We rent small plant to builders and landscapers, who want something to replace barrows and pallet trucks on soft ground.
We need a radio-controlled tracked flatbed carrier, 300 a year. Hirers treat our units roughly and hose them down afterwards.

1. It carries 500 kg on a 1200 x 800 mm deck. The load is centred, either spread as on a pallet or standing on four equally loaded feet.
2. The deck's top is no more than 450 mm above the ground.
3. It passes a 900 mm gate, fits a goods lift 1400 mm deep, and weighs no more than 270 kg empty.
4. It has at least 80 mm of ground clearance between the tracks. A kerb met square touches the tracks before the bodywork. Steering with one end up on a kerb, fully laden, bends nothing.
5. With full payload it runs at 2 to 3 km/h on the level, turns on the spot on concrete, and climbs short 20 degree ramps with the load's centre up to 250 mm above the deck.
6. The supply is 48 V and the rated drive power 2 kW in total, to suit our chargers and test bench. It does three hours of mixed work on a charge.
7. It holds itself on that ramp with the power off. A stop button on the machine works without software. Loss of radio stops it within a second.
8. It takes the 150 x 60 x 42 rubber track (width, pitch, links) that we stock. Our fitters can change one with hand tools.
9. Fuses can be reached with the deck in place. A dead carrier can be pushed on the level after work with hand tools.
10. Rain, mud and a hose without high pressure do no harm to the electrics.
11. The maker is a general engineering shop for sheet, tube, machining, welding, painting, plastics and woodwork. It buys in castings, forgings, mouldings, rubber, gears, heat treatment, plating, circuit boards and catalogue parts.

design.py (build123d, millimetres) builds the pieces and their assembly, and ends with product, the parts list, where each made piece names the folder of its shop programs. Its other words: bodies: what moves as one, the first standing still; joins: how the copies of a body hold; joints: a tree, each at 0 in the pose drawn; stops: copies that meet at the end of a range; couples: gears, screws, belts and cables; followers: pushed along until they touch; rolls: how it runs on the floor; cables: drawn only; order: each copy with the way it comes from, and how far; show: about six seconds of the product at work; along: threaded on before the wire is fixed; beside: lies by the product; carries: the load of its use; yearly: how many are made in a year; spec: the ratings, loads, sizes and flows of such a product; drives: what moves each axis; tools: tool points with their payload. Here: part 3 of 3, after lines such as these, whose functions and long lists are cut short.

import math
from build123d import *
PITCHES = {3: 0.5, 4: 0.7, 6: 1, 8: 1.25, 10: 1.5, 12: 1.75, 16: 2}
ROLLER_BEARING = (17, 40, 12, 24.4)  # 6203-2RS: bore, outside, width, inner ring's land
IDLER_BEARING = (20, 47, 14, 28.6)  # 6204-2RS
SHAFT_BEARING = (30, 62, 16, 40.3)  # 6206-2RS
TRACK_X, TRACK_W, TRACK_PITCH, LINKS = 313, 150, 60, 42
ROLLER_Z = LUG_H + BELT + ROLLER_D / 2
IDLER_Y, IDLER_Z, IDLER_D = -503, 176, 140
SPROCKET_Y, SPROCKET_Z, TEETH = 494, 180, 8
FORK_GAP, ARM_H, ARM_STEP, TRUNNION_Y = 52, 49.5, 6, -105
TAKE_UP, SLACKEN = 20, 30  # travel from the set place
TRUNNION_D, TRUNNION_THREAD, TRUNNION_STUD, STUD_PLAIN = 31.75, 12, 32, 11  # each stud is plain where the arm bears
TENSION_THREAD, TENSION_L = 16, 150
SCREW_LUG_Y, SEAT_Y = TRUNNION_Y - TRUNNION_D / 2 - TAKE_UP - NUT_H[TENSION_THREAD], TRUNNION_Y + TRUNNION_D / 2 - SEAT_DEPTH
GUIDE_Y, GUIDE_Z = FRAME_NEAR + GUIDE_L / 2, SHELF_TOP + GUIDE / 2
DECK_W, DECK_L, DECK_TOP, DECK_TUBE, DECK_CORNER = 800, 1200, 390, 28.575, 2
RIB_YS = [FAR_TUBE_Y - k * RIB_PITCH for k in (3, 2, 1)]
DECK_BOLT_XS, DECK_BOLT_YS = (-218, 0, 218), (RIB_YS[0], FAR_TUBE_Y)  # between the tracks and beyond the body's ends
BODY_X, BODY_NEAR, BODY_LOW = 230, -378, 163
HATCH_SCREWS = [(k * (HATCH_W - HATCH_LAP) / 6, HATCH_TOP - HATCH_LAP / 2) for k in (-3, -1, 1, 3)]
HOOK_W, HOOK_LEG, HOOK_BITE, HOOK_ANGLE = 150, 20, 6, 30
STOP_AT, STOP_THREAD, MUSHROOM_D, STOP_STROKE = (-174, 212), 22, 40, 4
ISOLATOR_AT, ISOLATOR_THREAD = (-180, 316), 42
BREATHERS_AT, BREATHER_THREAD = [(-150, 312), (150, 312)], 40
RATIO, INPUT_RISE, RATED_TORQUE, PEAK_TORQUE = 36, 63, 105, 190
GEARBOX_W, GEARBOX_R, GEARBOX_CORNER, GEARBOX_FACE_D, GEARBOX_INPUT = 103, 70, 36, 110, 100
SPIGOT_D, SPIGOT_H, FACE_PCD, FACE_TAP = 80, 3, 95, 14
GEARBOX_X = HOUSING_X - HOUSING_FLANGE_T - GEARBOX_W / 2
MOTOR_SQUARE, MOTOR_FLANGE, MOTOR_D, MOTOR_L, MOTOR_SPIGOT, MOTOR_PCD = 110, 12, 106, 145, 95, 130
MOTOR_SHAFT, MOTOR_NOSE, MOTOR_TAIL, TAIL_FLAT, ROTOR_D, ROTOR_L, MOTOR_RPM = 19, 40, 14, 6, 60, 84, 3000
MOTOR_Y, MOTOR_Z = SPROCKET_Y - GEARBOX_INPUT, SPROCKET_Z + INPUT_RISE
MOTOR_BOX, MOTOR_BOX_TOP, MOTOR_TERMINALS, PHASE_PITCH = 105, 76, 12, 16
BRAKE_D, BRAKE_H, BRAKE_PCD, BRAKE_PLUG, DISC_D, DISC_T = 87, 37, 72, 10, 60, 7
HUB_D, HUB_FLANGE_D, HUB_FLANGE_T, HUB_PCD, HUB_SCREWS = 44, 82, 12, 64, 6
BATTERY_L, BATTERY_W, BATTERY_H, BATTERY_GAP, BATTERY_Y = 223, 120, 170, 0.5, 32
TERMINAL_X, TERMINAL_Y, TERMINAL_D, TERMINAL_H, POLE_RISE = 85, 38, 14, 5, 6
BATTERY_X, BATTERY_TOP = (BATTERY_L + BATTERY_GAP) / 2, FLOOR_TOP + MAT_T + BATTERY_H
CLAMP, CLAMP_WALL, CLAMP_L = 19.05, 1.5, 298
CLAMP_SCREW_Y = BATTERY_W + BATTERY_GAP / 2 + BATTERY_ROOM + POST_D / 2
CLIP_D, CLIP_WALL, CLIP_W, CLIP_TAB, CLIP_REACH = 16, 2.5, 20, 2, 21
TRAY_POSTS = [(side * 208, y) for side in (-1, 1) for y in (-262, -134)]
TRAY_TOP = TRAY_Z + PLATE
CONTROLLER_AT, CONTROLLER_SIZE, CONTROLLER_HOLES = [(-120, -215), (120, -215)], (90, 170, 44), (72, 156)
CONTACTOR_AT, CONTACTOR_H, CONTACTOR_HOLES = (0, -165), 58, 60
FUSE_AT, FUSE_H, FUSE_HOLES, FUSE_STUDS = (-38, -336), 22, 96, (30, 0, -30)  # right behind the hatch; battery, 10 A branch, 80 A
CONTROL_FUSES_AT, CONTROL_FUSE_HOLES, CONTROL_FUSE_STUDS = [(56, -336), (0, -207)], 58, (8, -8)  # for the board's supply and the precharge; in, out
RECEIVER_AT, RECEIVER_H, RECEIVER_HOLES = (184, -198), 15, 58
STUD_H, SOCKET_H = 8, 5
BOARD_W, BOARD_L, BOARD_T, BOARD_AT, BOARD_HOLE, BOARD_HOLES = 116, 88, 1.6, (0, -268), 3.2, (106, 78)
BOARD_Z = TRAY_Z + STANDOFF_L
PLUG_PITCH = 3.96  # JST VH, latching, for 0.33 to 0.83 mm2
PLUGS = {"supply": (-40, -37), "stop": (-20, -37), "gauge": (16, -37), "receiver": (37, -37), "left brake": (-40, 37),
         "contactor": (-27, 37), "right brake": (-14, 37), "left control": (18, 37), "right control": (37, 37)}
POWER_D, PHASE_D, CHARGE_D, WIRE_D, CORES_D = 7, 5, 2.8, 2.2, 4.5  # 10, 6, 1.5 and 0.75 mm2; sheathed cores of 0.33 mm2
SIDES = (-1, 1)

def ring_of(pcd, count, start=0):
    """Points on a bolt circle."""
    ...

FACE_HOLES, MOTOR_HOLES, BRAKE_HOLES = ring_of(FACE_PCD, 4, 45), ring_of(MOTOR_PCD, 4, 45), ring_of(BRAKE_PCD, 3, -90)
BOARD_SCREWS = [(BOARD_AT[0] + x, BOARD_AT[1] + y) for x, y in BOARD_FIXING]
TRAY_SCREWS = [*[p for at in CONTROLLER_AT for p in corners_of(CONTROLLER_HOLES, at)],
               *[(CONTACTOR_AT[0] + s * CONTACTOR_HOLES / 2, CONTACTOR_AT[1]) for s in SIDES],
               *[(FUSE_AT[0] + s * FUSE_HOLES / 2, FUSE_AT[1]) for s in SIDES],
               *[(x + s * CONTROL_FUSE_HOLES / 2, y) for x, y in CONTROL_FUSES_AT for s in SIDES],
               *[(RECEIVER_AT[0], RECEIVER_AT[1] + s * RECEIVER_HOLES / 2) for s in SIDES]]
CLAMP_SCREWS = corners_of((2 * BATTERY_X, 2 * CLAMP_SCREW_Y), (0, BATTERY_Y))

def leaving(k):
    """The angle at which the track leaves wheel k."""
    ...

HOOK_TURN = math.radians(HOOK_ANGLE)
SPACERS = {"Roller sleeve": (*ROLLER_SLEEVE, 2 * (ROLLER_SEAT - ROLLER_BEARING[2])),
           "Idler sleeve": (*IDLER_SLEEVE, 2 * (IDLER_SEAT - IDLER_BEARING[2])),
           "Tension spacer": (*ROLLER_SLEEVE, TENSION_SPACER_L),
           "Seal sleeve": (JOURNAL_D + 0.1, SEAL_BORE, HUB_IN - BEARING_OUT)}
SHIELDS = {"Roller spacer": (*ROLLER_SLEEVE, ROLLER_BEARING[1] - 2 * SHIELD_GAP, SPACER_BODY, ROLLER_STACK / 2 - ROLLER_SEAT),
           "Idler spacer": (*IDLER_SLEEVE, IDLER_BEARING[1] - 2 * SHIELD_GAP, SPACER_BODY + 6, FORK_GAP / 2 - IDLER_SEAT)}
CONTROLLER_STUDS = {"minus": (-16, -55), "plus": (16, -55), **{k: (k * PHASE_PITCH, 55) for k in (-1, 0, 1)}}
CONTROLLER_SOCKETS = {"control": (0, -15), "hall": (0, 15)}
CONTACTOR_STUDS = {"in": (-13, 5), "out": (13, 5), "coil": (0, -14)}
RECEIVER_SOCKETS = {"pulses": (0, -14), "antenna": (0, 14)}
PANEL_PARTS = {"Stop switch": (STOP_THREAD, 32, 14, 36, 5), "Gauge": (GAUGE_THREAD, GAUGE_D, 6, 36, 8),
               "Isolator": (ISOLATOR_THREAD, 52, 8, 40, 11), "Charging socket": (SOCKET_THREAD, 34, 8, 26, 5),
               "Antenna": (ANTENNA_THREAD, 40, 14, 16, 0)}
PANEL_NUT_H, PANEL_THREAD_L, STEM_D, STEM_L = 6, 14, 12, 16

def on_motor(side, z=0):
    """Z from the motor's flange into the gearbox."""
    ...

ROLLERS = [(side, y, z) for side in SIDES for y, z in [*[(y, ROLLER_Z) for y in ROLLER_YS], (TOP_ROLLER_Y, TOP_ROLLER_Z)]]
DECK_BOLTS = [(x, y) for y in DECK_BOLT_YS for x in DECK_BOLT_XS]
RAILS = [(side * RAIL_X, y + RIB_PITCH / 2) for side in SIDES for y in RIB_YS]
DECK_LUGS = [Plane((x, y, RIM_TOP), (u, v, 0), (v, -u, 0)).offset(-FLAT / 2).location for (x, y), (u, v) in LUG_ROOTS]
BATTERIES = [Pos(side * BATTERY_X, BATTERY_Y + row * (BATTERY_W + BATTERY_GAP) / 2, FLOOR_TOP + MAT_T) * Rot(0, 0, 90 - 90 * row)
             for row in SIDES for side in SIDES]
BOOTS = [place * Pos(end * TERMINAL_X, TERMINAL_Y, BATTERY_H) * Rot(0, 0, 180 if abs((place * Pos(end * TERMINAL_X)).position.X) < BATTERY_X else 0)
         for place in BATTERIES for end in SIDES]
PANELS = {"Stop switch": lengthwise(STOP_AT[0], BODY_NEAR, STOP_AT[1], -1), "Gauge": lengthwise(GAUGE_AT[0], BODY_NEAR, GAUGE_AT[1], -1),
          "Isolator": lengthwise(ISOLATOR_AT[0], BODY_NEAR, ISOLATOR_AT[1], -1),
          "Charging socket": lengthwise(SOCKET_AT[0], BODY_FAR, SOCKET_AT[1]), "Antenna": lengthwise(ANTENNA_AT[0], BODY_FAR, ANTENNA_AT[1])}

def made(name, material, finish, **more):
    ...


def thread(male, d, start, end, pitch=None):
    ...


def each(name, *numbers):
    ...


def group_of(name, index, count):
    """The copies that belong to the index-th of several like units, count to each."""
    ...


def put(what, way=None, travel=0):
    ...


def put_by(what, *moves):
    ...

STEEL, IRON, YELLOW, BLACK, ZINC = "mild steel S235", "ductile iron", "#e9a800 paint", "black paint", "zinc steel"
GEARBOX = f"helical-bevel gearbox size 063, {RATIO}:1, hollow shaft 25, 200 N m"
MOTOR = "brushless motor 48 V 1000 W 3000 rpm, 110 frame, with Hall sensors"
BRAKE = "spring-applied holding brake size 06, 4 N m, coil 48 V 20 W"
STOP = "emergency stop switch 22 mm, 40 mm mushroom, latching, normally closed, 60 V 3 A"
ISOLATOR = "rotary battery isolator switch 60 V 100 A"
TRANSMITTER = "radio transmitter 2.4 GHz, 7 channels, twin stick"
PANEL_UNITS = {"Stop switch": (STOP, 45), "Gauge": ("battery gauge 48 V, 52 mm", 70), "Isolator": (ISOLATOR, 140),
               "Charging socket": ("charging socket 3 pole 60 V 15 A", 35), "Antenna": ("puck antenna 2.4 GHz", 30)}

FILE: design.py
WELDED = ["Floor pan", "Left wall", "Right wall", "Rim bar", "Motor plate", "Post", "Cross member", "Side plate", "Shelf", "Top roller bracket", "Fork guide",
          "Screw lug", "Deck plate", "Deck side tube", "Deck end tube", "Deck far tube", "Deck near rib", "Deck rib", "Deck rail", "Deck boss", "Deck lug", "Deck strap",
          "Hatch", "Hatch hook"]
BEARINGS = {"Roller": ("6203-2RS", ROLLER_BEARING, 45, 20), "Idler": ("6204-2RS", IDLER_BEARING, 72, 34), "Shaft": ("6206-2RS", SHAFT_BEARING, 130, 70)}  # grams of each ring

# Nuts on axles, studs and shafts have a nylon insert; the lock nut and every screw in a tapped hole go on with medium threadlocker
STANDARD = {"Deck bolt": "ISO4017 M8x25", "Axle nut": "ISO7040 M12",
            "Trunnion washer": "ISO7089 M12", "Trunnion nut": "ISO7040 M12", "Tension washer": "ISO7089 M16",
            "Tension bolt": "ISO4017 M16x150", "Lock nut": "ISO4032 M16", "Tension nut": "ISO7040 M16", "Motor screw": "ISO4762 M8x25",
            "Brake screw": "ISO4762 M4x45", "Gearbox screw": "ISO4762 M8x25", "Housing washer": "ISO7089 M8", "Housing screw": "ISO4762 M8x30",
            "Sprocket screw": "ISO4762 M8x25", "Hub nut": "ISO7040 M12", "Clamp screw": "ISO4762 M8x180", "Plate screw": "ISO4762 M8x20",
            "Unit screw": "ISO4762 M4x10", "Standoff": "STANDOFF M3x14", "Board screw": "ISO7045 M3x6", "Hatch nut": "CLINCH M6",
            "Hatch screw": "ISO7380 M6x12", "Shaft screw": "ISO4762 M10x25"}


def bought(what, material, finish, grams, **more):
    return {"bought": what, "material": material, "finish": finish, "grams": grams, **more}


def stud_threads(d, inner, outer):
    return [thread(True, d, (0, 0, s * outer), (0, 0, s * inner)) for s in SIDES]


pieces = {
    **{name: made(name, STEEL, YELLOW)[name] for name in WELDED},
    **made("Fork arm", "structural steel S355", YELLOW),
    **made("Guide cap", "structural steel S355", YELLOW),
    **made("Trunnion", "steel C45", ZINC),
    **made("Roller", IRON, BLACK),
    **made("Idler", IRON, BLACK),
    **made("Bearing housing", IRON, BLACK),
    **made("Roller axle", "steel C45", ZINC),
    **made("Idler axle", "steel C45", ZINC),
    **{name: made(name, STEEL, ZINC)[name] for name in [*SPACERS, *SHIELDS]},
    **made("Seal sleeve", "stainless steel 304", "stainless steel"),
    **made("Drive shaft", "alloy steel 42CrMo4", ZINC),
    **made("Sprocket hub", "steel C45", BLACK),
    **made("Sprocket", "wear steel 450 HB", BLACK),
    **made("Housing gasket", "card", "card"),
    **made("Battery mat", "rubber EPDM", "black rubber"),
    **made("Clamp bar", STEEL, BLACK),
    **made("Controller plate", "aluminium 5052-H32", "aluminium"),
    **made("Interface board", "FR4", "green plastic"),
    **{name: {"bought": what} for name, what in STANDARD.items()},
    **{f"{name} {which} ring": bought(f"ball bearing {kind}, {size[0]} x {size[1]} x {size[2]}, sealed on both sides and greased for life", "bearing steel 100Cr6", "steel", grams)
       for name, (kind, size, *masses) in BEARINGS.items() for which, grams in zip(("outer", "inner"), masses)},
    "Track": bought("rubber track 150 x 60 x 42, steel cords and cores", "rubber", "black rubber", 11000),
    "Gearbox case": bought(GEARBOX, "aluminium A380", "#3b6ea5 paint", 3600, threads=[
        *[thread(False, 8, (x, y, s * GEARBOX_W / 2), (x, y, s * (GEARBOX_W / 2 - FACE_TAP))) for x, y in FACE_HOLES for s in SIDES],
        *[thread(False, 8, (-GEARBOX_INPUT, INPUT_RISE + y, x), (MOTOR_FLANGE + 2 - GEARBOX_INPUT, INPUT_RISE + y, x)) for x, y in MOTOR_HOLES]]),
    "Gearbox wheel": bought(GEARBOX, "steel", "steel", 2000),
    "Gearbox pinion": bought(GEARBOX, "steel", "steel", 500),
    "Motor stator": bought(MOTOR, "aluminium A380", BLACK, 3300, threads=[thread(False, 4, (x, y, -MOTOR_L), (x, y, 12 - MOTOR_L)) for x, y in BRAKE_HOLES]),
    "Motor rotor": bought(MOTOR, "steel", "steel", 1500),
    "Hall board": bought(MOTOR, "FR4", "green plastic", 10),
    "Brake magnet": bought(BRAKE, "steel", ZINC, 750),
    "Brake disc": bought(BRAKE, "steel", "dark grey paint", 100),
    "Motor key": bought("parallel key DIN 6885 A 6 x 6 x 28", "steel", "steel", 8),
    "Gearbox key": bought("parallel key DIN 6885 A 8 x 7 x 90", "steel", "steel", 39),
    "Deck washer": bought("large washer ISO 7093 8.4 x 24 x 2", "steel", ZINC, 6),
    "Warning label": bought("self-adhesive polycarbonate label 240 x 20, printed: Set loads down in the middle", "PC", "white plastic", 3),
    "Deck seal": bought("self-adhesive closed-cell EPDM sponge strip 25 x 5, cut to length", "foam", "black rubber", 50),
    "Battery pad": bought("self-adhesive closed-cell EPDM sponge strip 25 x 5, cut to length", "foam", "black rubber", 1),
    "Hatch seal": bought("self-adhesive closed-cell EPDM sponge strip 18 x 3, cut to length", "foam", "black rubber", 5),
    "Terminal boot": bought("insulating boot for a battery terminal and a 10 mm2 lead", "rubber EPDM", "black rubber", 4),
    "Breather": bought("hooded enclosure vent M40 x 1.5 with insect mesh", "PA6", "black plastic", 20,
                       threads=[thread(True, BREATHER_THREAD, (0, 0, 0), (0, 0, -PANEL_THREAD_L), 1.5)]),
    "Post buffer": bought("rubber hose 15 x 25, cut to length", "rubber EPDM", "black rubber", 10),
    "Tube plug": bought("ribbed plug for 19 mm square tube", "HDPE", "black plastic", 2),
    "Guide plug": bought("ribbed plug for 50.8 mm square tube", "HDPE", "black plastic", 14),
    "Cable clip": bought("rubber-lined P-clip DIN 3016, 16 x 20", "steel", ZINC, 16),
    **{name: bought("heavy washer DIN 6340 13 x 35 x 5, hardened", "steel", ZINC, 32) for name in ("Axle washer", "Hub washer")},
    "Shaft washer": bought("heavy washer DIN 6340 10.5 x 28 x 4, hardened", "steel", ZINC, 16),
    "Circlip": bought("circlip DIN 472 62 x 2", "spring steel", "blackened steel", 11, flexible=True),
    "Lip seal": bought("radial shaft seal 40 x 62 x 7 NBR", "rubber NBR", "black rubber", 21),
    "Battery": bought("sealed lead-acid battery 12 V 45 Ah, with carrying handles", "ABS", "dark grey plastic", 12500),
    "Motor controller": bought("reversing brushless motor controller 48 V 50 A, with a key-switch input", "aluminium 6063-T6", "aluminium", 650),
    "Contactor": bought("contactor 100 A, coil 48 V 4 W", "PA6-GF30", "black plastic", 220),
    "Fuse block": bought("fuse block 58 V with an 80 A fuse and a 10 A branch fuse", "PA6-GF30", "black plastic", 110),
    "Control fuse": bought("fuse holder 58 V with a 2 A blade fuse", "PA6-GF30", "black plastic", 35),
    "Receiver": bought("radio receiver 2.4 GHz, 7 channels, 5 V, with failsafe", "ABS", "black plastic", 18),
    **{name: bought(what, "PA6-GF30", "black plastic", grams, threads=[thread(True, PANEL_PARTS[name][0], (0, 0, 0), (0, 0, -PANEL_THREAD_L), 1.5)])
       for name, (what, grams) in PANEL_UNITS.items()},
    **{f"{name} nut": bought(f"panel nut M{d} x 1.5", "PA6-GF30", "black plastic", 5, threads=[thread(False, d, (0, 0, 0), (0, 0, PANEL_NUT_H), 1.5)])
       for name, (d, *_) in {**PANEL_PARTS, "Breather": [BREATHER_THREAD]}.items()},
    "Stop mushroom": bought(STOP, "PC", "#e01030 plastic", 12),
    "Isolator knob": bought(ISOLATOR, "PA6-GF30", "#c0281e plastic", 14),
    "Transmitter": bought(TRANSMITTER, "ABS", "white plastic", 420),
    "Gimbal": bought(TRANSMITTER, "ABS", "#1d2c3c plastic", 30),
    "Display": bought(TRANSMITTER, "PC", "#6f7f86 plastic", 25),
}
pieces["Trunnion"]["threads"] = stud_threads(TRUNNION_THREAD, FORK_GAP / 2 + STUD_PLAIN, FORK_GAP / 2 + TRUNNION_STUD)

WHEEL_AXIS, ABOVE, BELOW, NEAR, FAR = [-1, 0, 0], (0, 0, 1), (0, 0, -1), (0, -1, 0), (0, 1, 0)
HANDS = [("left", -1, 1), ("right", 1, 2)]  # name, side, number of its copies
ROLLER_NAMES = [f"{hand} {which}" for hand, _, _ in HANDS for which in ("roller 1", "roller 2", "roller 3", "roller 4", "top roller")]
bodies = {"frame": [], "stop button": ["Stop mushroom-1"], "isolator knob": ["Isolator knob-1"]}
joins, joints, couples, followers, stops, drives = [], [], [], [], [], []

# MIG welds: the chassis is one weldment, the deck another. The side plates are welded on gauge tubes that set their gap, the body's seams
# are welded through, and the welds beside the fork guide and under the deck seal are dressed flush. The deck's plate is stitch-welded,
# and the seams over the body are filled with sealer before painting
DECK_TUBES = ["Deck end tube-1", "Deck near rib-1", *each("Deck rib", 1, 2), "Deck far tube-1"]  # across, from the near end
DECK_RAILS, BOSSED_TUBES = group_of("Deck rail", 1, len(RAILS)), ["Deck near rib-1", "Deck far tube-1"]
joins += [[post, "Floor pan-1", "weld"] for post in group_of("Post", 1, 8)]
joins += [[cross, "Floor pan-1", "weld"] for cross in group_of("Cross member", 1, 3)]
joins += [[bar, wall, "weld"] for bar in each("Rim bar", 1, 2) for wall in ("Floor pan-1", "Left wall-1", "Right wall-1")]
joins += [[tube, "Deck plate-1", "weld"] for tube in each("Deck side tube", 1, 2) + DECK_TUBES + DECK_RAILS]
joins += [[tube, side, "weld"] for tube in DECK_TUBES for side in each("Deck side tube", 1, 2)]
joins += [[rail, DECK_TUBES[k % len(RIB_YS) + end], "weld"] for k, rail in enumerate(DECK_RAILS) for end in (1, 2)]
joins += [[boss, tube, "weld"] for k, tube in enumerate(BOSSED_TUBES, 1) for boss in group_of("Deck boss", k, len(DECK_BOLT_XS))]
joins += [[strap, tube, "weld"] for k, tube in enumerate(BOSSED_TUBES, 1) for strap in group_of("Deck strap", k, 2)]
joins += [["Warning label-1", "Deck end tube-1", "glue"], ["Warning label-2", "Deck far tube-1", "glue"]]
joins += [[f"Deck lug-{k}", tube, "weld"] for k, tube in enumerate(each("Deck rail", 2, 3, 5, 6) + BOSSED_TUBES, 1)]
joins += [["Hatch hook-1", "Hatch-1", "weld"], ["Hatch seal-1", "Hatch-1", "glue"], ["Battery mat-1", "Floor pan-1", "glue"]]
joins += [["Deck seal-1", rim, "glue"] for rim in ("Left wall-1", "Right wall-1", *each("Rim bar", 1, 2))]
joins += [[boot, f"Battery-{k}", "press"] for k in range(1, len(BATTERIES) + 1) for boot in group_of("Terminal boot", k, 2)]
joins += [[f"Battery pad-{k}", "Left wall-1" if k % 2 else "Right wall-1", "glue"] for k in range(1, len(BATTERIES) + 1)]
joins += [[cap, f"Clamp bar-{k}", "press"] for k in (1, 2) for cap in group_of("Tube plug", k, 2)]
joins += [[f"Post buffer-{k}", f"Post-{len(TRAY_POSTS) + k}", "press"] for k in range(1, len(CLAMP_SCREWS) + 1)]
joins += [[nut, "Floor pan-1", "press"] for nut in group_of("Hatch nut", 1, len(HATCH_SCREWS))]
joins += [[standoff, "Controller plate-1", "press"] for standoff in group_of("Standoff", 1, len(BOARD_SCREWS))]

for hand, side, n in HANDS:
    wall, shelf, track = f"{hand.capitalize()} wall-1", f"Shelf-{n}", f"Track-{n}"
    joins += [[piece, wall, "weld"] for piece in ["Floor pan-1", f"Motor plate-{n}", shelf, *group_of("Cross member", 1, 3)]]
    joins += [[plate, other, "weld"] for plate in group_of("Side plate", n, 2) for other in [shelf, *group_of("Cross member", 1, 3)]]
    joins += [[piece, shelf, "weld"] for piece in [*group_of("Top roller bracket", n, 2), f"Fork guide-{n}"]]
    joins += [[f"Guide cap-{n}", f"Fork guide-{n}", "weld"], [f"Screw lug-{n}", f"Fork guide-{n}", "weld"], [f"Motor plate-{n}", "Floor pan-1", "weld"],
              [f"Guide plug-{n}", f"Fork guide-{n}", "press"], [f"Shaft inner ring-{n}", f"Drive shaft-{n}", "press"],
              [f"Lip seal-{n}", f"Bearing housing-{n}", "press"], [f"Circlip-{n}", f"Bearing housing-{n}", "snap"],
              *[[outer, f"Idler-{n}", "press"] for outer in group_of("Idler outer ring", n, 2)]]

    # Drive: rotor, pinion, wheel, shaft, hub, sprocket, track. The wheel runs in the gearbox's own bearings and turns the shaft by its key
    bodies[f"{hand} sprocket"] = [*[f"{name}-{n}" for name in ("Gearbox wheel", "Gearbox key", "Drive shaft", "Shaft washer", "Shaft screw", "Shaft inner ring",
                                                               "Seal sleeve", "Sprocket hub", "Sprocket", "Hub washer", "Hub nut")],
                                  *group_of("Sprocket screw", n, HUB_SCREWS)]
    bodies[f"{hand} rotor"] = [f"{name}-{n}" for name in ("Motor rotor", "Motor key", "Gearbox pinion", "Brake disc")]
    joints += [{"name": f"{hand} track", "type": "hinge", "on": "frame", "moves": f"{hand} sprocket", "at": [side * TRACK_X, SPROCKET_Y, SPROCKET_Z], "axis": WHEEL_AXIS},
               {"name": f"{hand} rotor", "type": "hinge", "on": "frame", "moves": f"{hand} rotor", "at": [side * GEARBOX_X, MOTOR_Y, MOTOR_Z], "axis": FAR}]
    couples += [{"follows": f"{hand} rotor", "drive": f"{hand} track", "ratio": RATIO, "between": [f"Gearbox pinion-{n}", f"Gearbox wheel-{n}"], "unit": True}]
    drives += [{"joint": f"{hand} track", "by": [f"Motor stator-{n}", f"Motor rotor-{n}"], "rated": RATED_TORQUE, "peak": PEAK_TORQUE,
                "speed": 6 * MOTOR_RPM / RATIO, "brake": True}]

    # Tensioner: the bolt stands fast in the guide. Its nut, behind the arms where a spanner reaches it from the side, pushes the trunnion,
    # and the fork pushes the idler into the track. The nut's insert and its 2.5 degree lead keep the setting.
    # To change a track, the top roller is lifted out of its slots and the nut is run right back
    axle_number = len(ROLLERS) + n
    bodies[f"{hand} fork"] = [f"Trunnion-{n}", f"Tension spacer-{n}", f"Idler axle-{n}", f"Idler sleeve-{n}",
                              *group_of("Axle washer", axle_number, 2), *group_of("Axle nut", axle_number, 2),
                              *[c for name in ("Fork arm", "Trunnion washer", "Trunnion nut", "Idler spacer", "Idler inner ring") for c in group_of(name, n, 2)]]
    bodies[f"{hand} idler"] = [f"Idler-{n}", *group_of("Idler outer ring", n, 2)]
    bodies[f"{hand} tension nut"] = [f"Tension nut-{n}"]
    per_mm = 360 / PITCHES[TENSION_THREAD]
    joints += [{"name": f"{hand} tension nut", "type": "screw", "on": "frame", "moves": f"{hand} tension nut", "at": [side * TRACK_X, SEAT_Y, IDLER_Z], "axis": NEAR,
                "pitch": PITCHES[TENSION_THREAD], "range": [-SLACKEN * per_mm, TAKE_UP * per_mm], "holds_by": [f"Tension nut-{n}", f"Tension bolt-{n}"]},
               {"name": f"{hand} fork", "type": "slide", "on": "frame", "moves": f"{hand} fork", "at": [side * TRACK_X, GUIDE_Y, IDLER_Z],
                "axis": NEAR, "range": [-SLACKEN, TAKE_UP]},
               {"name": f"{hand} idler", "type": "hinge", "on": f"{hand} fork", "moves": f"{hand} idler", "at": [side * TRACK_X, IDLER_Y, IDLER_Z], "axis": WHEEL_AXIS}]
    # The track's pull keeps the fork against the nut, and draws it back when the nut is eased
    followers += [{"joint": f"{hand} fork", "between": [f"Tension spacer-{n}", f"Tension nut-{n}"], "pushed": True}]
    couples += [{"follows": f"{hand} idler", "drive": f"{hand} track", "between": [f"Idler-{n}", f"Sprocket-{n}"], "belt": track}]
    stops += [{"joint": f"{hand} fork", "at": -SLACKEN, "between": [f"Fork arm-{2 * n}", f"Guide cap-{n}"]},
              {"joint": f"{hand} fork", "at": TAKE_UP, "between": [f"Trunnion-{n}", f"Lock nut-{n}"]}]

for k, (name, (side, y, z)) in enumerate(zip(ROLLER_NAMES, ROLLERS), 1):
    hand, _, n = HANDS[side > 0]
    bodies[name] = [f"Roller-{k}", *group_of("Roller outer ring", k, 2)]
    joins += [[outer, f"Roller-{k}", "press"] for outer in group_of("Roller outer ring", k, 2)]
    joints += [{"name": name, "type": "hinge", "on": "frame", "moves": name, "at": [side * TRACK_X, y, z], "axis": WHEEL_AXIS}]
    couples += [{"follows": name, "drive": f"{hand} track", "between": [f"Roller-{k}", f"Sprocket-{n}"], "belt": f"Track-{n}"}]

joints += [{"name": "stop button", "type": "slide", "on": "frame", "moves": "stop button", "at": [STOP_AT[0], BODY_NEAR, STOP_AT[1]], "axis": FAR,
            "range": [0, STOP_STROKE], "holds_by": ["Stop mushroom-1", "Stop switch-1"]},
           {"name": "isolator", "type": "hinge", "on": "frame", "moves": "isolator knob", "at": [ISOLATOR_AT[0], BODY_NEAR, ISOLATOR_AT[1]], "axis": NEAR,
            "range": [0, 90], "holds_by": ["Isolator knob-1", "Isolator-1"]}]


def wheel_steps(kind, k, side):
    """The inner bearing goes home to its shoulder. The axle then centres the sleeve, the outer bearing, which is pressed on both rings
    until it meets the sleeve, and both spacers."""
    rings = list(zip(group_of(f"{kind} outer ring", k, 2), group_of(f"{kind} inner ring", k, 2)))
    inward, outward = (-side, 0, 0), (side, 0, 0)
    return [put([f"{kind}-{k}"]), put(list(rings[0]), inward, 40), put([f"{kind} axle-{k}"], outward, 130), put([f"{kind} sleeve-{k}"], outward, 100),
            put(list(rings[1]), outward, 60), *[put([spacer_copy], way, 50) for spacer_copy, way in zip(group_of(f"{kind} spacer", k, 2), (inward, outward))]]


def nut_steps(kind, k, side):
    """Washer and locknut, on the inner end and then the outer."""
    return [put([f"{kind} {part}-{2 * k - 1 + end}"], (way * side, 0, 0), 26) for end, way in enumerate(SIDES) for part in ("washer", "nut")]


order = [put(["Floor pan-1"]), put(group_of("Hatch nut", 1, len(HATCH_SCREWS)), FAR, 20), put(group_of("Post", 1, 8), ABOVE, 250), put(group_of("Cross member", 1, 3), BELOW, 60)]
for hand, side, n in HANDS:
    wall = f"{hand.capitalize()} wall-1"
    order += [{"group": f"{hand} wall", "steps": [put([wall]), put([f"Motor plate-{n}"], (-side, 0, 0), 30)]}, put([f"@{hand} wall"], ABOVE, 280),
              put(group_of("Side plate", n, 2), BELOW, 100), put([f"Shelf-{n}"], (side, 0, 0), 170),
              {"group": f"{hand} guide", "steps": [put([f"Fork guide-{n}"]), put([f"Screw lug-{n}"], FAR, 20), put([f"Guide cap-{n}"], ABOVE, 30)]},
              put([f"@{hand} guide"], ABOVE, 60), put(group_of("Top roller bracket", n, 2), ABOVE, 60)]
order += [put(each("Rim bar", 1, 2), ABOVE, 30)]

for hand, side, n in HANDS:
    inward, outward = (-side, 0, 0), (side, 0, 0)
    order += [put([f"Tension washer-{n}"], NEAR, 200), put([f"Lock nut-{n}", f"Trunnion-{n}"], ABOVE, 60), put([f"Tension bolt-{n}"], NEAR, 340),
              put([f"Guide plug-{n}"], NEAR, 14), put([f"Tension spacer-{n}"], FAR, 90), put([f"Tension nut-{n}"], FAR, 80),
              put_by([f"Fork arm-{2 * n - 1}"], (-side * (TRUNNION_STUD + 2), 0, 0), (0, 0, 80)),
              {"group": f"{hand} idler", "steps": wheel_steps("Idler", n, side)}, put([f"@{hand} idler"], outward, 120),
              put([f"Fork arm-{2 * n}"], outward, 120), *nut_steps("Trunnion", n, side), *nut_steps("Axle", len(ROLLERS) + n, side)]

for k, (name, (side, y, z)) in enumerate(zip(ROLLER_NAMES, ROLLERS), 1):
    if z == ROLLER_Z:
        order += [{"group": name, "steps": wheel_steps("Roller", k, side)}, put([f"@{name}"], BELOW, 100), *nut_steps("Axle", k, side)]
    else:
        order += [{"group": name, "steps": wheel_steps("Roller", k, side) + nut_steps("Axle", k, side)}, put_by([f"@{name}"], (0, 0, 70), (side * 170, 0, 0))]

# Each drive unit is built on the bench, with its key in sight. It goes down into the body and out through the wall, where it hangs by its barrel
for hand, side, n in HANDS:
    inward, outward = (-side, 0, 0), (side, 0, 0)
    order += [{"group": f"{hand} cartridge", "steps": [
                  put([f"Bearing housing-{n}"]), put([f"Shaft outer ring-{n}", f"Shaft inner ring-{n}"], outward, 40), put([f"Circlip-{n}"], outward, 30),
                  put([f"Drive shaft-{n}"], inward, 160), put([f"Lip seal-{n}"], outward, 80), put([f"Seal sleeve-{n}"], outward, 90),
                  put([f"Gearbox key-{n}"], (0, math.cos(leaving(-1)), math.sin(leaving(-1))), 20)]},
              {"group": f"{hand} drive unit", "steps": [
                  put([f"Motor stator-{n}", f"Motor rotor-{n}", f"Hall board-{n}"]), put([f"Motor key-{n}"], (-1, 0, 0), 60),
                  put([f"Gearbox case-{n}", f"Gearbox wheel-{n}", f"Gearbox pinion-{n}"], FAR, 60), put(group_of("Motor screw", n, 4), NEAR, 160),
                  put([f"Brake magnet-{n}", f"Brake disc-{n}"], NEAR, 40), put(group_of("Brake screw", n, 3), NEAR, 60),
                  put([f"@{hand} cartridge"], outward, 120), put(group_of("Gearbox screw", n, 4), outward, 110),
                  put([f"Shaft washer-{n}"], inward, 20), put([f"Shaft screw-{n}"], inward, 40), put([f"Housing gasket-{n}"], outward, 140)]},
              put_by([f"@{hand} drive unit"], (-side * 140, 0, 0), (0, -35, 0), (0, 0, 270)),
              put(group_of("Housing washer", n, 4), outward, 70), put(group_of("Housing screw", n, 4), outward, 100), put([f"Sprocket hub-{n}"], outward, 80),
              put([f"Sprocket-{n}"], outward, 70), put(group_of("Sprocket screw", n, HUB_SCREWS), outward, 40),
              put([f"Hub washer-{n}"], outward, 40), put([f"Hub nut-{n}"], outward, 40),
              {"put": [f"Track-{n}"], "in_place": "wound"}]  # an endless track, levered over sprocket and idler with the fork drawn back

order += [{"group": "electrics", "steps": [
              put(["Controller plate-1"]), put(group_of("Standoff", 1, len(BOARD_SCREWS)), BELOW, 30),
              put([*each("Motor controller", 1, 2), "Contactor-1", "Fuse block-1", *each("Control fuse", 1, 2), "Receiver-1", "Interface board-1"], ABOVE, 80),
              put(group_of("Unit screw", 1, len(TRAY_SCREWS)) + group_of("Board screw", 1, len(BOARD_SCREWS)), ABOVE, 80)]},
          put(["@electrics"], ABOVE, 200), put(group_of("Plate screw", 1, 4), ABOVE, 200),
          put(["Stop switch-1", "Stop mushroom-1"], NEAR, 60), put(["Isolator-1", "Isolator knob-1"], NEAR, 60), put(["Gauge-1"], NEAR, 60),
          put(["Stop switch nut-1", "Isolator nut-1", "Gauge nut-1"], FAR, 50),
          put(["Charging socket-1", "Antenna-1", *each("Breather", 1, 2)], FAR, 50),
          put(["Charging socket nut-1", "Antenna nut-1", *each("Breather nut", 1, 2)], NEAR, 40),
          put(["Battery mat-1"], ABOVE, 220), put(group_of("Post buffer", 1, 4), ABOVE, 40),
          put(each("Battery pad", 1, 3), (1, 0, 0), 20), put(each("Battery pad", 2, 4), (-1, 0, 0), 20),
          *[put([battery], ABOVE, 220) for battery in group_of("Battery", 1, 4)], put(group_of("Terminal boot", 1, len(BOOTS)), ABOVE, 40),
          put(each("Clamp bar", 1, 2), ABOVE, 50), put(each("Tube plug", 1, 3), NEAR, 14), put(each("Tube plug", 2, 4), FAR, 14),
          put(group_of("Cable clip", 1, 4), ABOVE, 30), put(group_of("Clamp screw", 1, 4), ABOVE, 200),
          {"group": "hatch", "steps": [put(["Hatch-1"]), put(["Hatch hook-1"], FAR, 20), put(["Hatch seal-1"], FAR, 20)]},
          put_by(["@hatch"], (0, -(HOOK_BITE + 1) * math.sin(HOOK_TURN), (HOOK_BITE + 1) * math.cos(HOOK_TURN)), (0, -40, 0)),
          put(group_of("Hatch screw", 1, len(HATCH_SCREWS)), NEAR, 30),
          *[{"group": f"bossed tube {k}", "steps": [put([tube]), put(group_of("Deck boss", k, len(DECK_BOLT_XS)), BELOW, 40),
                                                    put(group_of("Deck strap", k, 2), way, 20)]} for k, (tube, way) in enumerate(zip(BOSSED_TUBES, (NEAR, FAR)), 1)],
          {"group": "deck", "steps": [put(["Deck plate-1"]), put(each("Deck side tube", 1, 2), BELOW, 40), put(["Deck end tube-1", *each("Deck rib", 1, 2)], BELOW, 40),
                                      put(["@bossed tube 1"], BELOW, 40), put(["@bossed tube 2"], BELOW, 40), put(DECK_RAILS, BELOW, 40),
                                      put(group_of("Deck lug", 1, len(DECK_LUGS)), BELOW, 40)]},
          put(["Deck seal-1"], ABOVE, 20), put(["@deck"], ABOVE, 60),
          put(["Warning label-1"], NEAR, 20), put(["Warning label-2"], FAR, 20),
          put(group_of("Deck washer", 1, len(DECK_BOLTS)), BELOW, 300), put(group_of("Deck bolt", 1, len(DECK_BOLTS)), BELOW, 300),
          put(["Transmitter-1", "Gimbal-1", "Gimbal-2", "Display-1"], ABOVE, 50)]

RED, BLACK_LEAD, GREY = "#c0281e plastic", "black rubber", "grey plastic"
PHASE_COLOURS = {-1: "yellow plastic", 0: "green plastic", 1: "blue plastic"}
POLE_X, POLE_Z = BATTERY_X + TERMINAL_X, BATTERY_TOP + POLE_RISE
BATTERY_NEAR, BATTERY_FAR = [BATTERY_Y + end * (BATTERY_W + 8) for end in SIDES]
LOOM_X, LOOM_Z, LOOM_R = BATTERY_X + CLIP_REACH, BATTERY_TOP + CLAMP + CLIP_TAB - CLIP_WALL - CLIP_D / 2, (CLIP_D - PHASE_D) / 2 - 0.2
LOOM_PHASES = {-1: 240, 0: None, 1: 300}  # from the inner stud to the outer
RIGHT, LEFT = (1, 0, 0), (-1, 0, 0)


def lead(d, finish, *way):
    return {"d": d, "finish": finish, "through": [["frame", list(point), list(heading)] for point, heading in way]}


def on_tray(at, offset, height):
    return at[0] + offset[0], at[1] + offset[1], TRAY_TOP + height


def pole(number, sign):
    """A battery's terminal, 1 for plus."""
    return tuple((BATTERIES[number - 1] * Pos(-sign * TERMINAL_X, TERMINAL_Y, BATTERY_H + POLE_RISE)).position)


def panel_terminal(name, which):
    *_, depth, spread = PANEL_PARTS[name]
    return tuple((PANELS[name] * Pos(which * spread, 0, -depth - STUD_H)).position)


def controller_stud(side, name):
    return on_tray(CONTROLLER_AT[side > 0], CONTROLLER_STUDS[name], CONTROLLER_SIZE[2] + STUD_H)


def controller_socket(side, name):
    return on_tray(CONTROLLER_AT[side > 0], CONTROLLER_SOCKETS[name], CONTROLLER_SIZE[2] + SOCKET_H)


def plug(name, pin=0):
    """A place on one of the board's plugs, in half pitches from its middle."""
    return on_tray(BOARD_AT, (PLUGS[name][0] + pin * PLUG_PITCH / 2, PLUGS[name][1]), BOARD_Z + BOARD_T - TRAY_TOP)


def on_drive(side, x, y, z):
    return tuple((on_motor(side) * Pos(x, y, z)).position)


def arch(start, end, top):
    """Up out of one terminal, over at that height, and down onto the other."""
    return [(start, ABOVE), (((start[0] + end[0]) / 2, (start[1] + end[1]) / 2, top), (end[0] - start[0], end[1] - start[1], 0)), (end, BELOW)]


def loom(side, angle):
    """A lead's place in both clips of a clamp bar: at that angle up from outward, or in the middle. The loom swings aside with its bar."""
    out, up = (0, 0) if angle is None else ring_of(2 * LOOM_R, 1, angle)[0]
    return [((side * (LOOM_X + out), BATTERY_Y + end * (CLAMP_SCREW_Y + CLIP_W / 2), LOOM_Z + up), FAR) for end in SIDES]


FUSE_IN, FUSE_BRANCH, FUSE_OUT = [on_tray(FUSE_AT, (x, 0), FUSE_H + STUD_H) for x in FUSE_STUDS]
(CONTROL_IN, CONTROL_OUT), (PRECHARGE_IN, PRECHARGE_OUT) = [[on_tray(at, (x, 0), FUSE_H + STUD_H) for x in CONTROL_FUSE_STUDS] for at in CONTROL_FUSES_AT]
CONTACTOR = {name: on_tray(CONTACTOR_AT, at, CONTACTOR_H + STUD_H) for name, at in CONTACTOR_STUDS.items()}
RECEIVER = {name: on_tray(RECEIVER_AT, at, RECEIVER_H + SOCKET_H) for name, at in RECEIVER_SOCKETS.items()}

# Rails
#   48 V traction, 50 A rated and 90 A for seconds: four batteries in series > 80 A fuse > isolator > contactor > both controllers, 10 mm2.
#     The string's two ends lie at opposite walls, and every terminal wears a boot
#   48 V control, 1.2 A: isolator > 2 A control fuse > board > gauge, 5 V converter and stop button, 0.75 mm2 behind the fuse
#   48 V stop rail, 1.1 A: the stop button's closed contact > both controllers' key inputs, the precharge, and the contactor coil and both brake coils,
#     each coil switched by a MOSFET of the board
#   Precharge, 0.15 A: stop rail > 330 ohm and a diode on the board > 2 A fuse > the contactor's output, 0.75 mm2 up to the fuse. The mixer reads that lead: it closes
#     the contactor at 90 % of the pack, after about 3 s, and doesn't start if a voltage that stays while it is open shows a welded contact
#   5 V, 0.1 A: the board's converter > mixer and receiver; each controller feeds its motor's Hall sensors
#   Charging, 6 A: socket > 10 A branch fuse > batteries, 1.5 mm2
# Loads and inputs
#   Each motor, 25 A rated and 45 A peak: its controller's U, V and W, 6 mm2; its Hall sensors: five cores to that controller
#   Each brake, 0.42 A: the board's brake plug, two cores; each controller's key, throttle and direction: the board's control plug, four cores
#   Receiver: four cores to the board, and a coaxial lead to the antenna
#   Pressing the stop button switches both controllers off, drops the contactor and sets both brakes, whatever the mixer does
cables = [
    lead(POWER_D, RED, (pole(2, -1), FAR), (pole(4, 1), FAR)),
    lead(POWER_D, RED, (pole(4, -1), FAR), ((POLE_X, BATTERY_FAR, POLE_Z), FAR), ((POLE_X - 40, BATTERY_FAR + 38, 312), LEFT),
         ((40 - POLE_X, BATTERY_FAR + 38, 312), LEFT), ((-POLE_X, BATTERY_FAR, POLE_Z), NEAR), (pole(3, 1), NEAR)),
    lead(POWER_D, RED, (pole(3, -1), NEAR), (pole(1, 1), NEAR)),
    lead(POWER_D, RED, (pole(2, 1), NEAR), ((POLE_X, BATTERY_NEAR, POLE_Z), NEAR), ((170, -215, 338), (-0.7, -1, 0)), ((40, -296, 335), (-1, -0.6, -0.2)),
         ((FUSE_IN[0], FUSE_IN[1], 275), BELOW), (FUSE_IN, BELOW)),
    lead(POWER_D, RED, (FUSE_OUT, ABOVE), ((-95, -318, 290), (-1, 0.6, 0.6)), ((-153, -290, 304), LEFT), (panel_terminal("Isolator", -1), NEAR)),
    lead(POWER_D, RED, (panel_terminal("Isolator", 1), FAR), ((-90, -215, 335), (1, 0.8, 0)), (CONTACTOR["in"], BELOW)),
    *[lead(POWER_D, RED, *arch(CONTACTOR["out"], controller_stud(side, "plus"), 305)) for side in SIDES],
    lead(POWER_D, BLACK_LEAD, (pole(1, -1), NEAR), ((-POLE_X, BATTERY_NEAR, POLE_Z), NEAR),
         ((-178, -205, 312), (0.3, -1, -0.3)), (controller_stud(-1, "minus"), BELOW)),
    lead(POWER_D, BLACK_LEAD, *arch(controller_stud(-1, "minus"), controller_stud(1, "minus"), 320)),
    *[lead(PHASE_D, colour, (controller_stud(side, k), ABOVE), *loom(side, LOOM_PHASES[side * k]),
           (on_drive(side, -k * PHASE_PITCH, MOTOR_BOX_TOP + STUD_H, -MOTOR_BOX - MOTOR_TERMINALS), FAR)) for side in SIDES for k, colour in PHASE_COLOURS.items()],
    *[lead(CORES_D, GREY, (controller_socket(side, "hall"), ABOVE), *loom(side, 60), ((side * 144, 270, 347), (side * 0.2, 1, 0)),
           (on_drive(side, 0, MOTOR_BOX_TOP + SOCKET_H, MOTOR_TERMINALS - MOTOR_BOX), BELOW)) for side in SIDES],
    *[lead(CORES_D, GREY, (plug(f"{hand} brake"), ABOVE), ((side * 40, -205, 312), (side, 0.3, 0.4)), ((side * 146, -165, 326), (0, 1, 0)), *loom(side, 0),
           ((side * 148, 204, 326), (side * 0.3, 1, -0.7)), (on_drive(side, 0, BRAKE_D / 2 + SOCKET_H, BRAKE_PLUG - MOTOR_L - BRAKE_H), BELOW)) for hand, side, _ in HANDS],
    *[lead(CORES_D, GREY, *arch(plug(f"{hand} control"), controller_socket(side, "control"), 272)) for hand, side, _ in HANDS],
    lead(CORES_D, GREY, *arch(plug("contactor", -1), CONTACTOR["coil"], 277)),
    lead(CORES_D, GREY, *arch(plug("receiver"), RECEIVER["pulses"], 294)),
    lead(PHASE_D, RED, *arch(CONTACTOR["out"], PRECHARGE_IN, 276)),
    lead(WIRE_D, RED, *arch(PRECHARGE_OUT, plug("contactor", 2), 236)),
    lead(PHASE_D, RED, (panel_terminal("Isolator", 1), FAR), ((-135, -300, 332), RIGHT), ((10, -312, 305), (1, -0.3, -0.5)), (CONTROL_IN, BELOW)),
    lead(WIRE_D, RED, *arch(CONTROL_OUT, plug("supply", -1), 245)),
    lead(WIRE_D, BLACK_LEAD, *arch(controller_stud(-1, "minus"), plug("supply", 1), 268)),
    *[lead(WIRE_D, "orange plastic", (panel_terminal("Stop switch", pin), FAR), ((-150, -308 - 2 * pin, 240), (1, 0, 1)),
           ((-70, -308 - 2 * pin, 258), RIGHT), (plug("stop", pin), BELOW)) for pin in SIDES],
    *[lead(WIRE_D, colour, (panel_terminal("Gauge", pin), FAR), ((130, -303 + 2 * pin, 280 - 4 * pin), LEFT), (plug("gauge", pin), BELOW))
      for pin, colour in ((-1, RED), (1, BLACK_LEAD))],
    lead(CHARGE_D, RED, (FUSE_BRANCH, ABOVE), ((-60, -270, 338), (-0.5, 1, 0.2)), ((-125, -178, 342), (-0.1, 1, 0)), *loom(-1, 120), ((-85, 330, 325), (0.2, 1, -0.1)),
         (panel_terminal("Charging socket", 1), FAR)),

    lead(CHARGE_D, BLACK_LEAD, (controller_stud(-1, "minus"), ABOVE), ((-128, -215, 335), (0.1, 1, 0)), *loom(-1, 180), ((-75, 330, 322), (0.2, 1, -0.1)),
         (panel_terminal("Charging socket", -1), FAR)),
    lead(CHARGE_D, BLACK_LEAD, (RECEIVER["antenna"], ABOVE), ((150, -170, 332), (-0.6, 1, 0.3)), *loom(1, 120), ((85, 330, 325), (-0.2, 1, -0.1)),
         (panel_terminal("Antenna", 0), FAR)),
]

PAYLOAD_KG = 500
DEGREES_PER_MM = 360 / (TEETH * TRACK_PITCH)


def drive_to(roll, turn=0):
    """Both tracks run the way rolled; turn is run forward by one and back by the other."""
    return {"roll": roll, "left track": (roll - turn) * DEGREES_PER_MM, "right track": (roll + turn) * DEGREES_PER_MM}


product = {
    "name": "Radio-controlled tracked flatbed carrier",
    "yearly": 300,
    "pieces": pieces,
    "bodies": bodies,
    "joins": joins,
    "joints": joints,
    "couples": couples,
    "followers": followers,
    "stops": stops,
    "drives": drives,
    "rolls": {"along": [0, 1, 0], "wheels": []},
    "tools": [{"on": "Deck plate-1", "at": [0, 0, DECK_TOP], "payload_kg": PAYLOAD_KG}],
    "carries": [{"on": ["Deck plate-1"], "newtons": round(9.81 * PAYLOAD_KG)}],
    "beside": ["Transmitter-1", "Gimbal-1", "Gimbal-2", "Display-1"],  # the operator carries it, and its sticks and switches move
    "cables": cables,
    "order": order,
    "show": [{"move": drive_to(-600), "seconds": 2}, {"move": drive_to(-600, 240), "seconds": 1}, {"move": drive_to(-600), "seconds": 1},
             {"move": drive_to(0), "seconds": 2}, {"move": {"stop button": STOP_STROKE}, "seconds": 0.5}],
    "spec": {"grams": 210000, "volts": 48, "watts": 2000,
             "loads": [{"joint": f"{hand} track", "newton_metres": PEAK_TORQUE} for hand, _, _ in HANDS]},
}
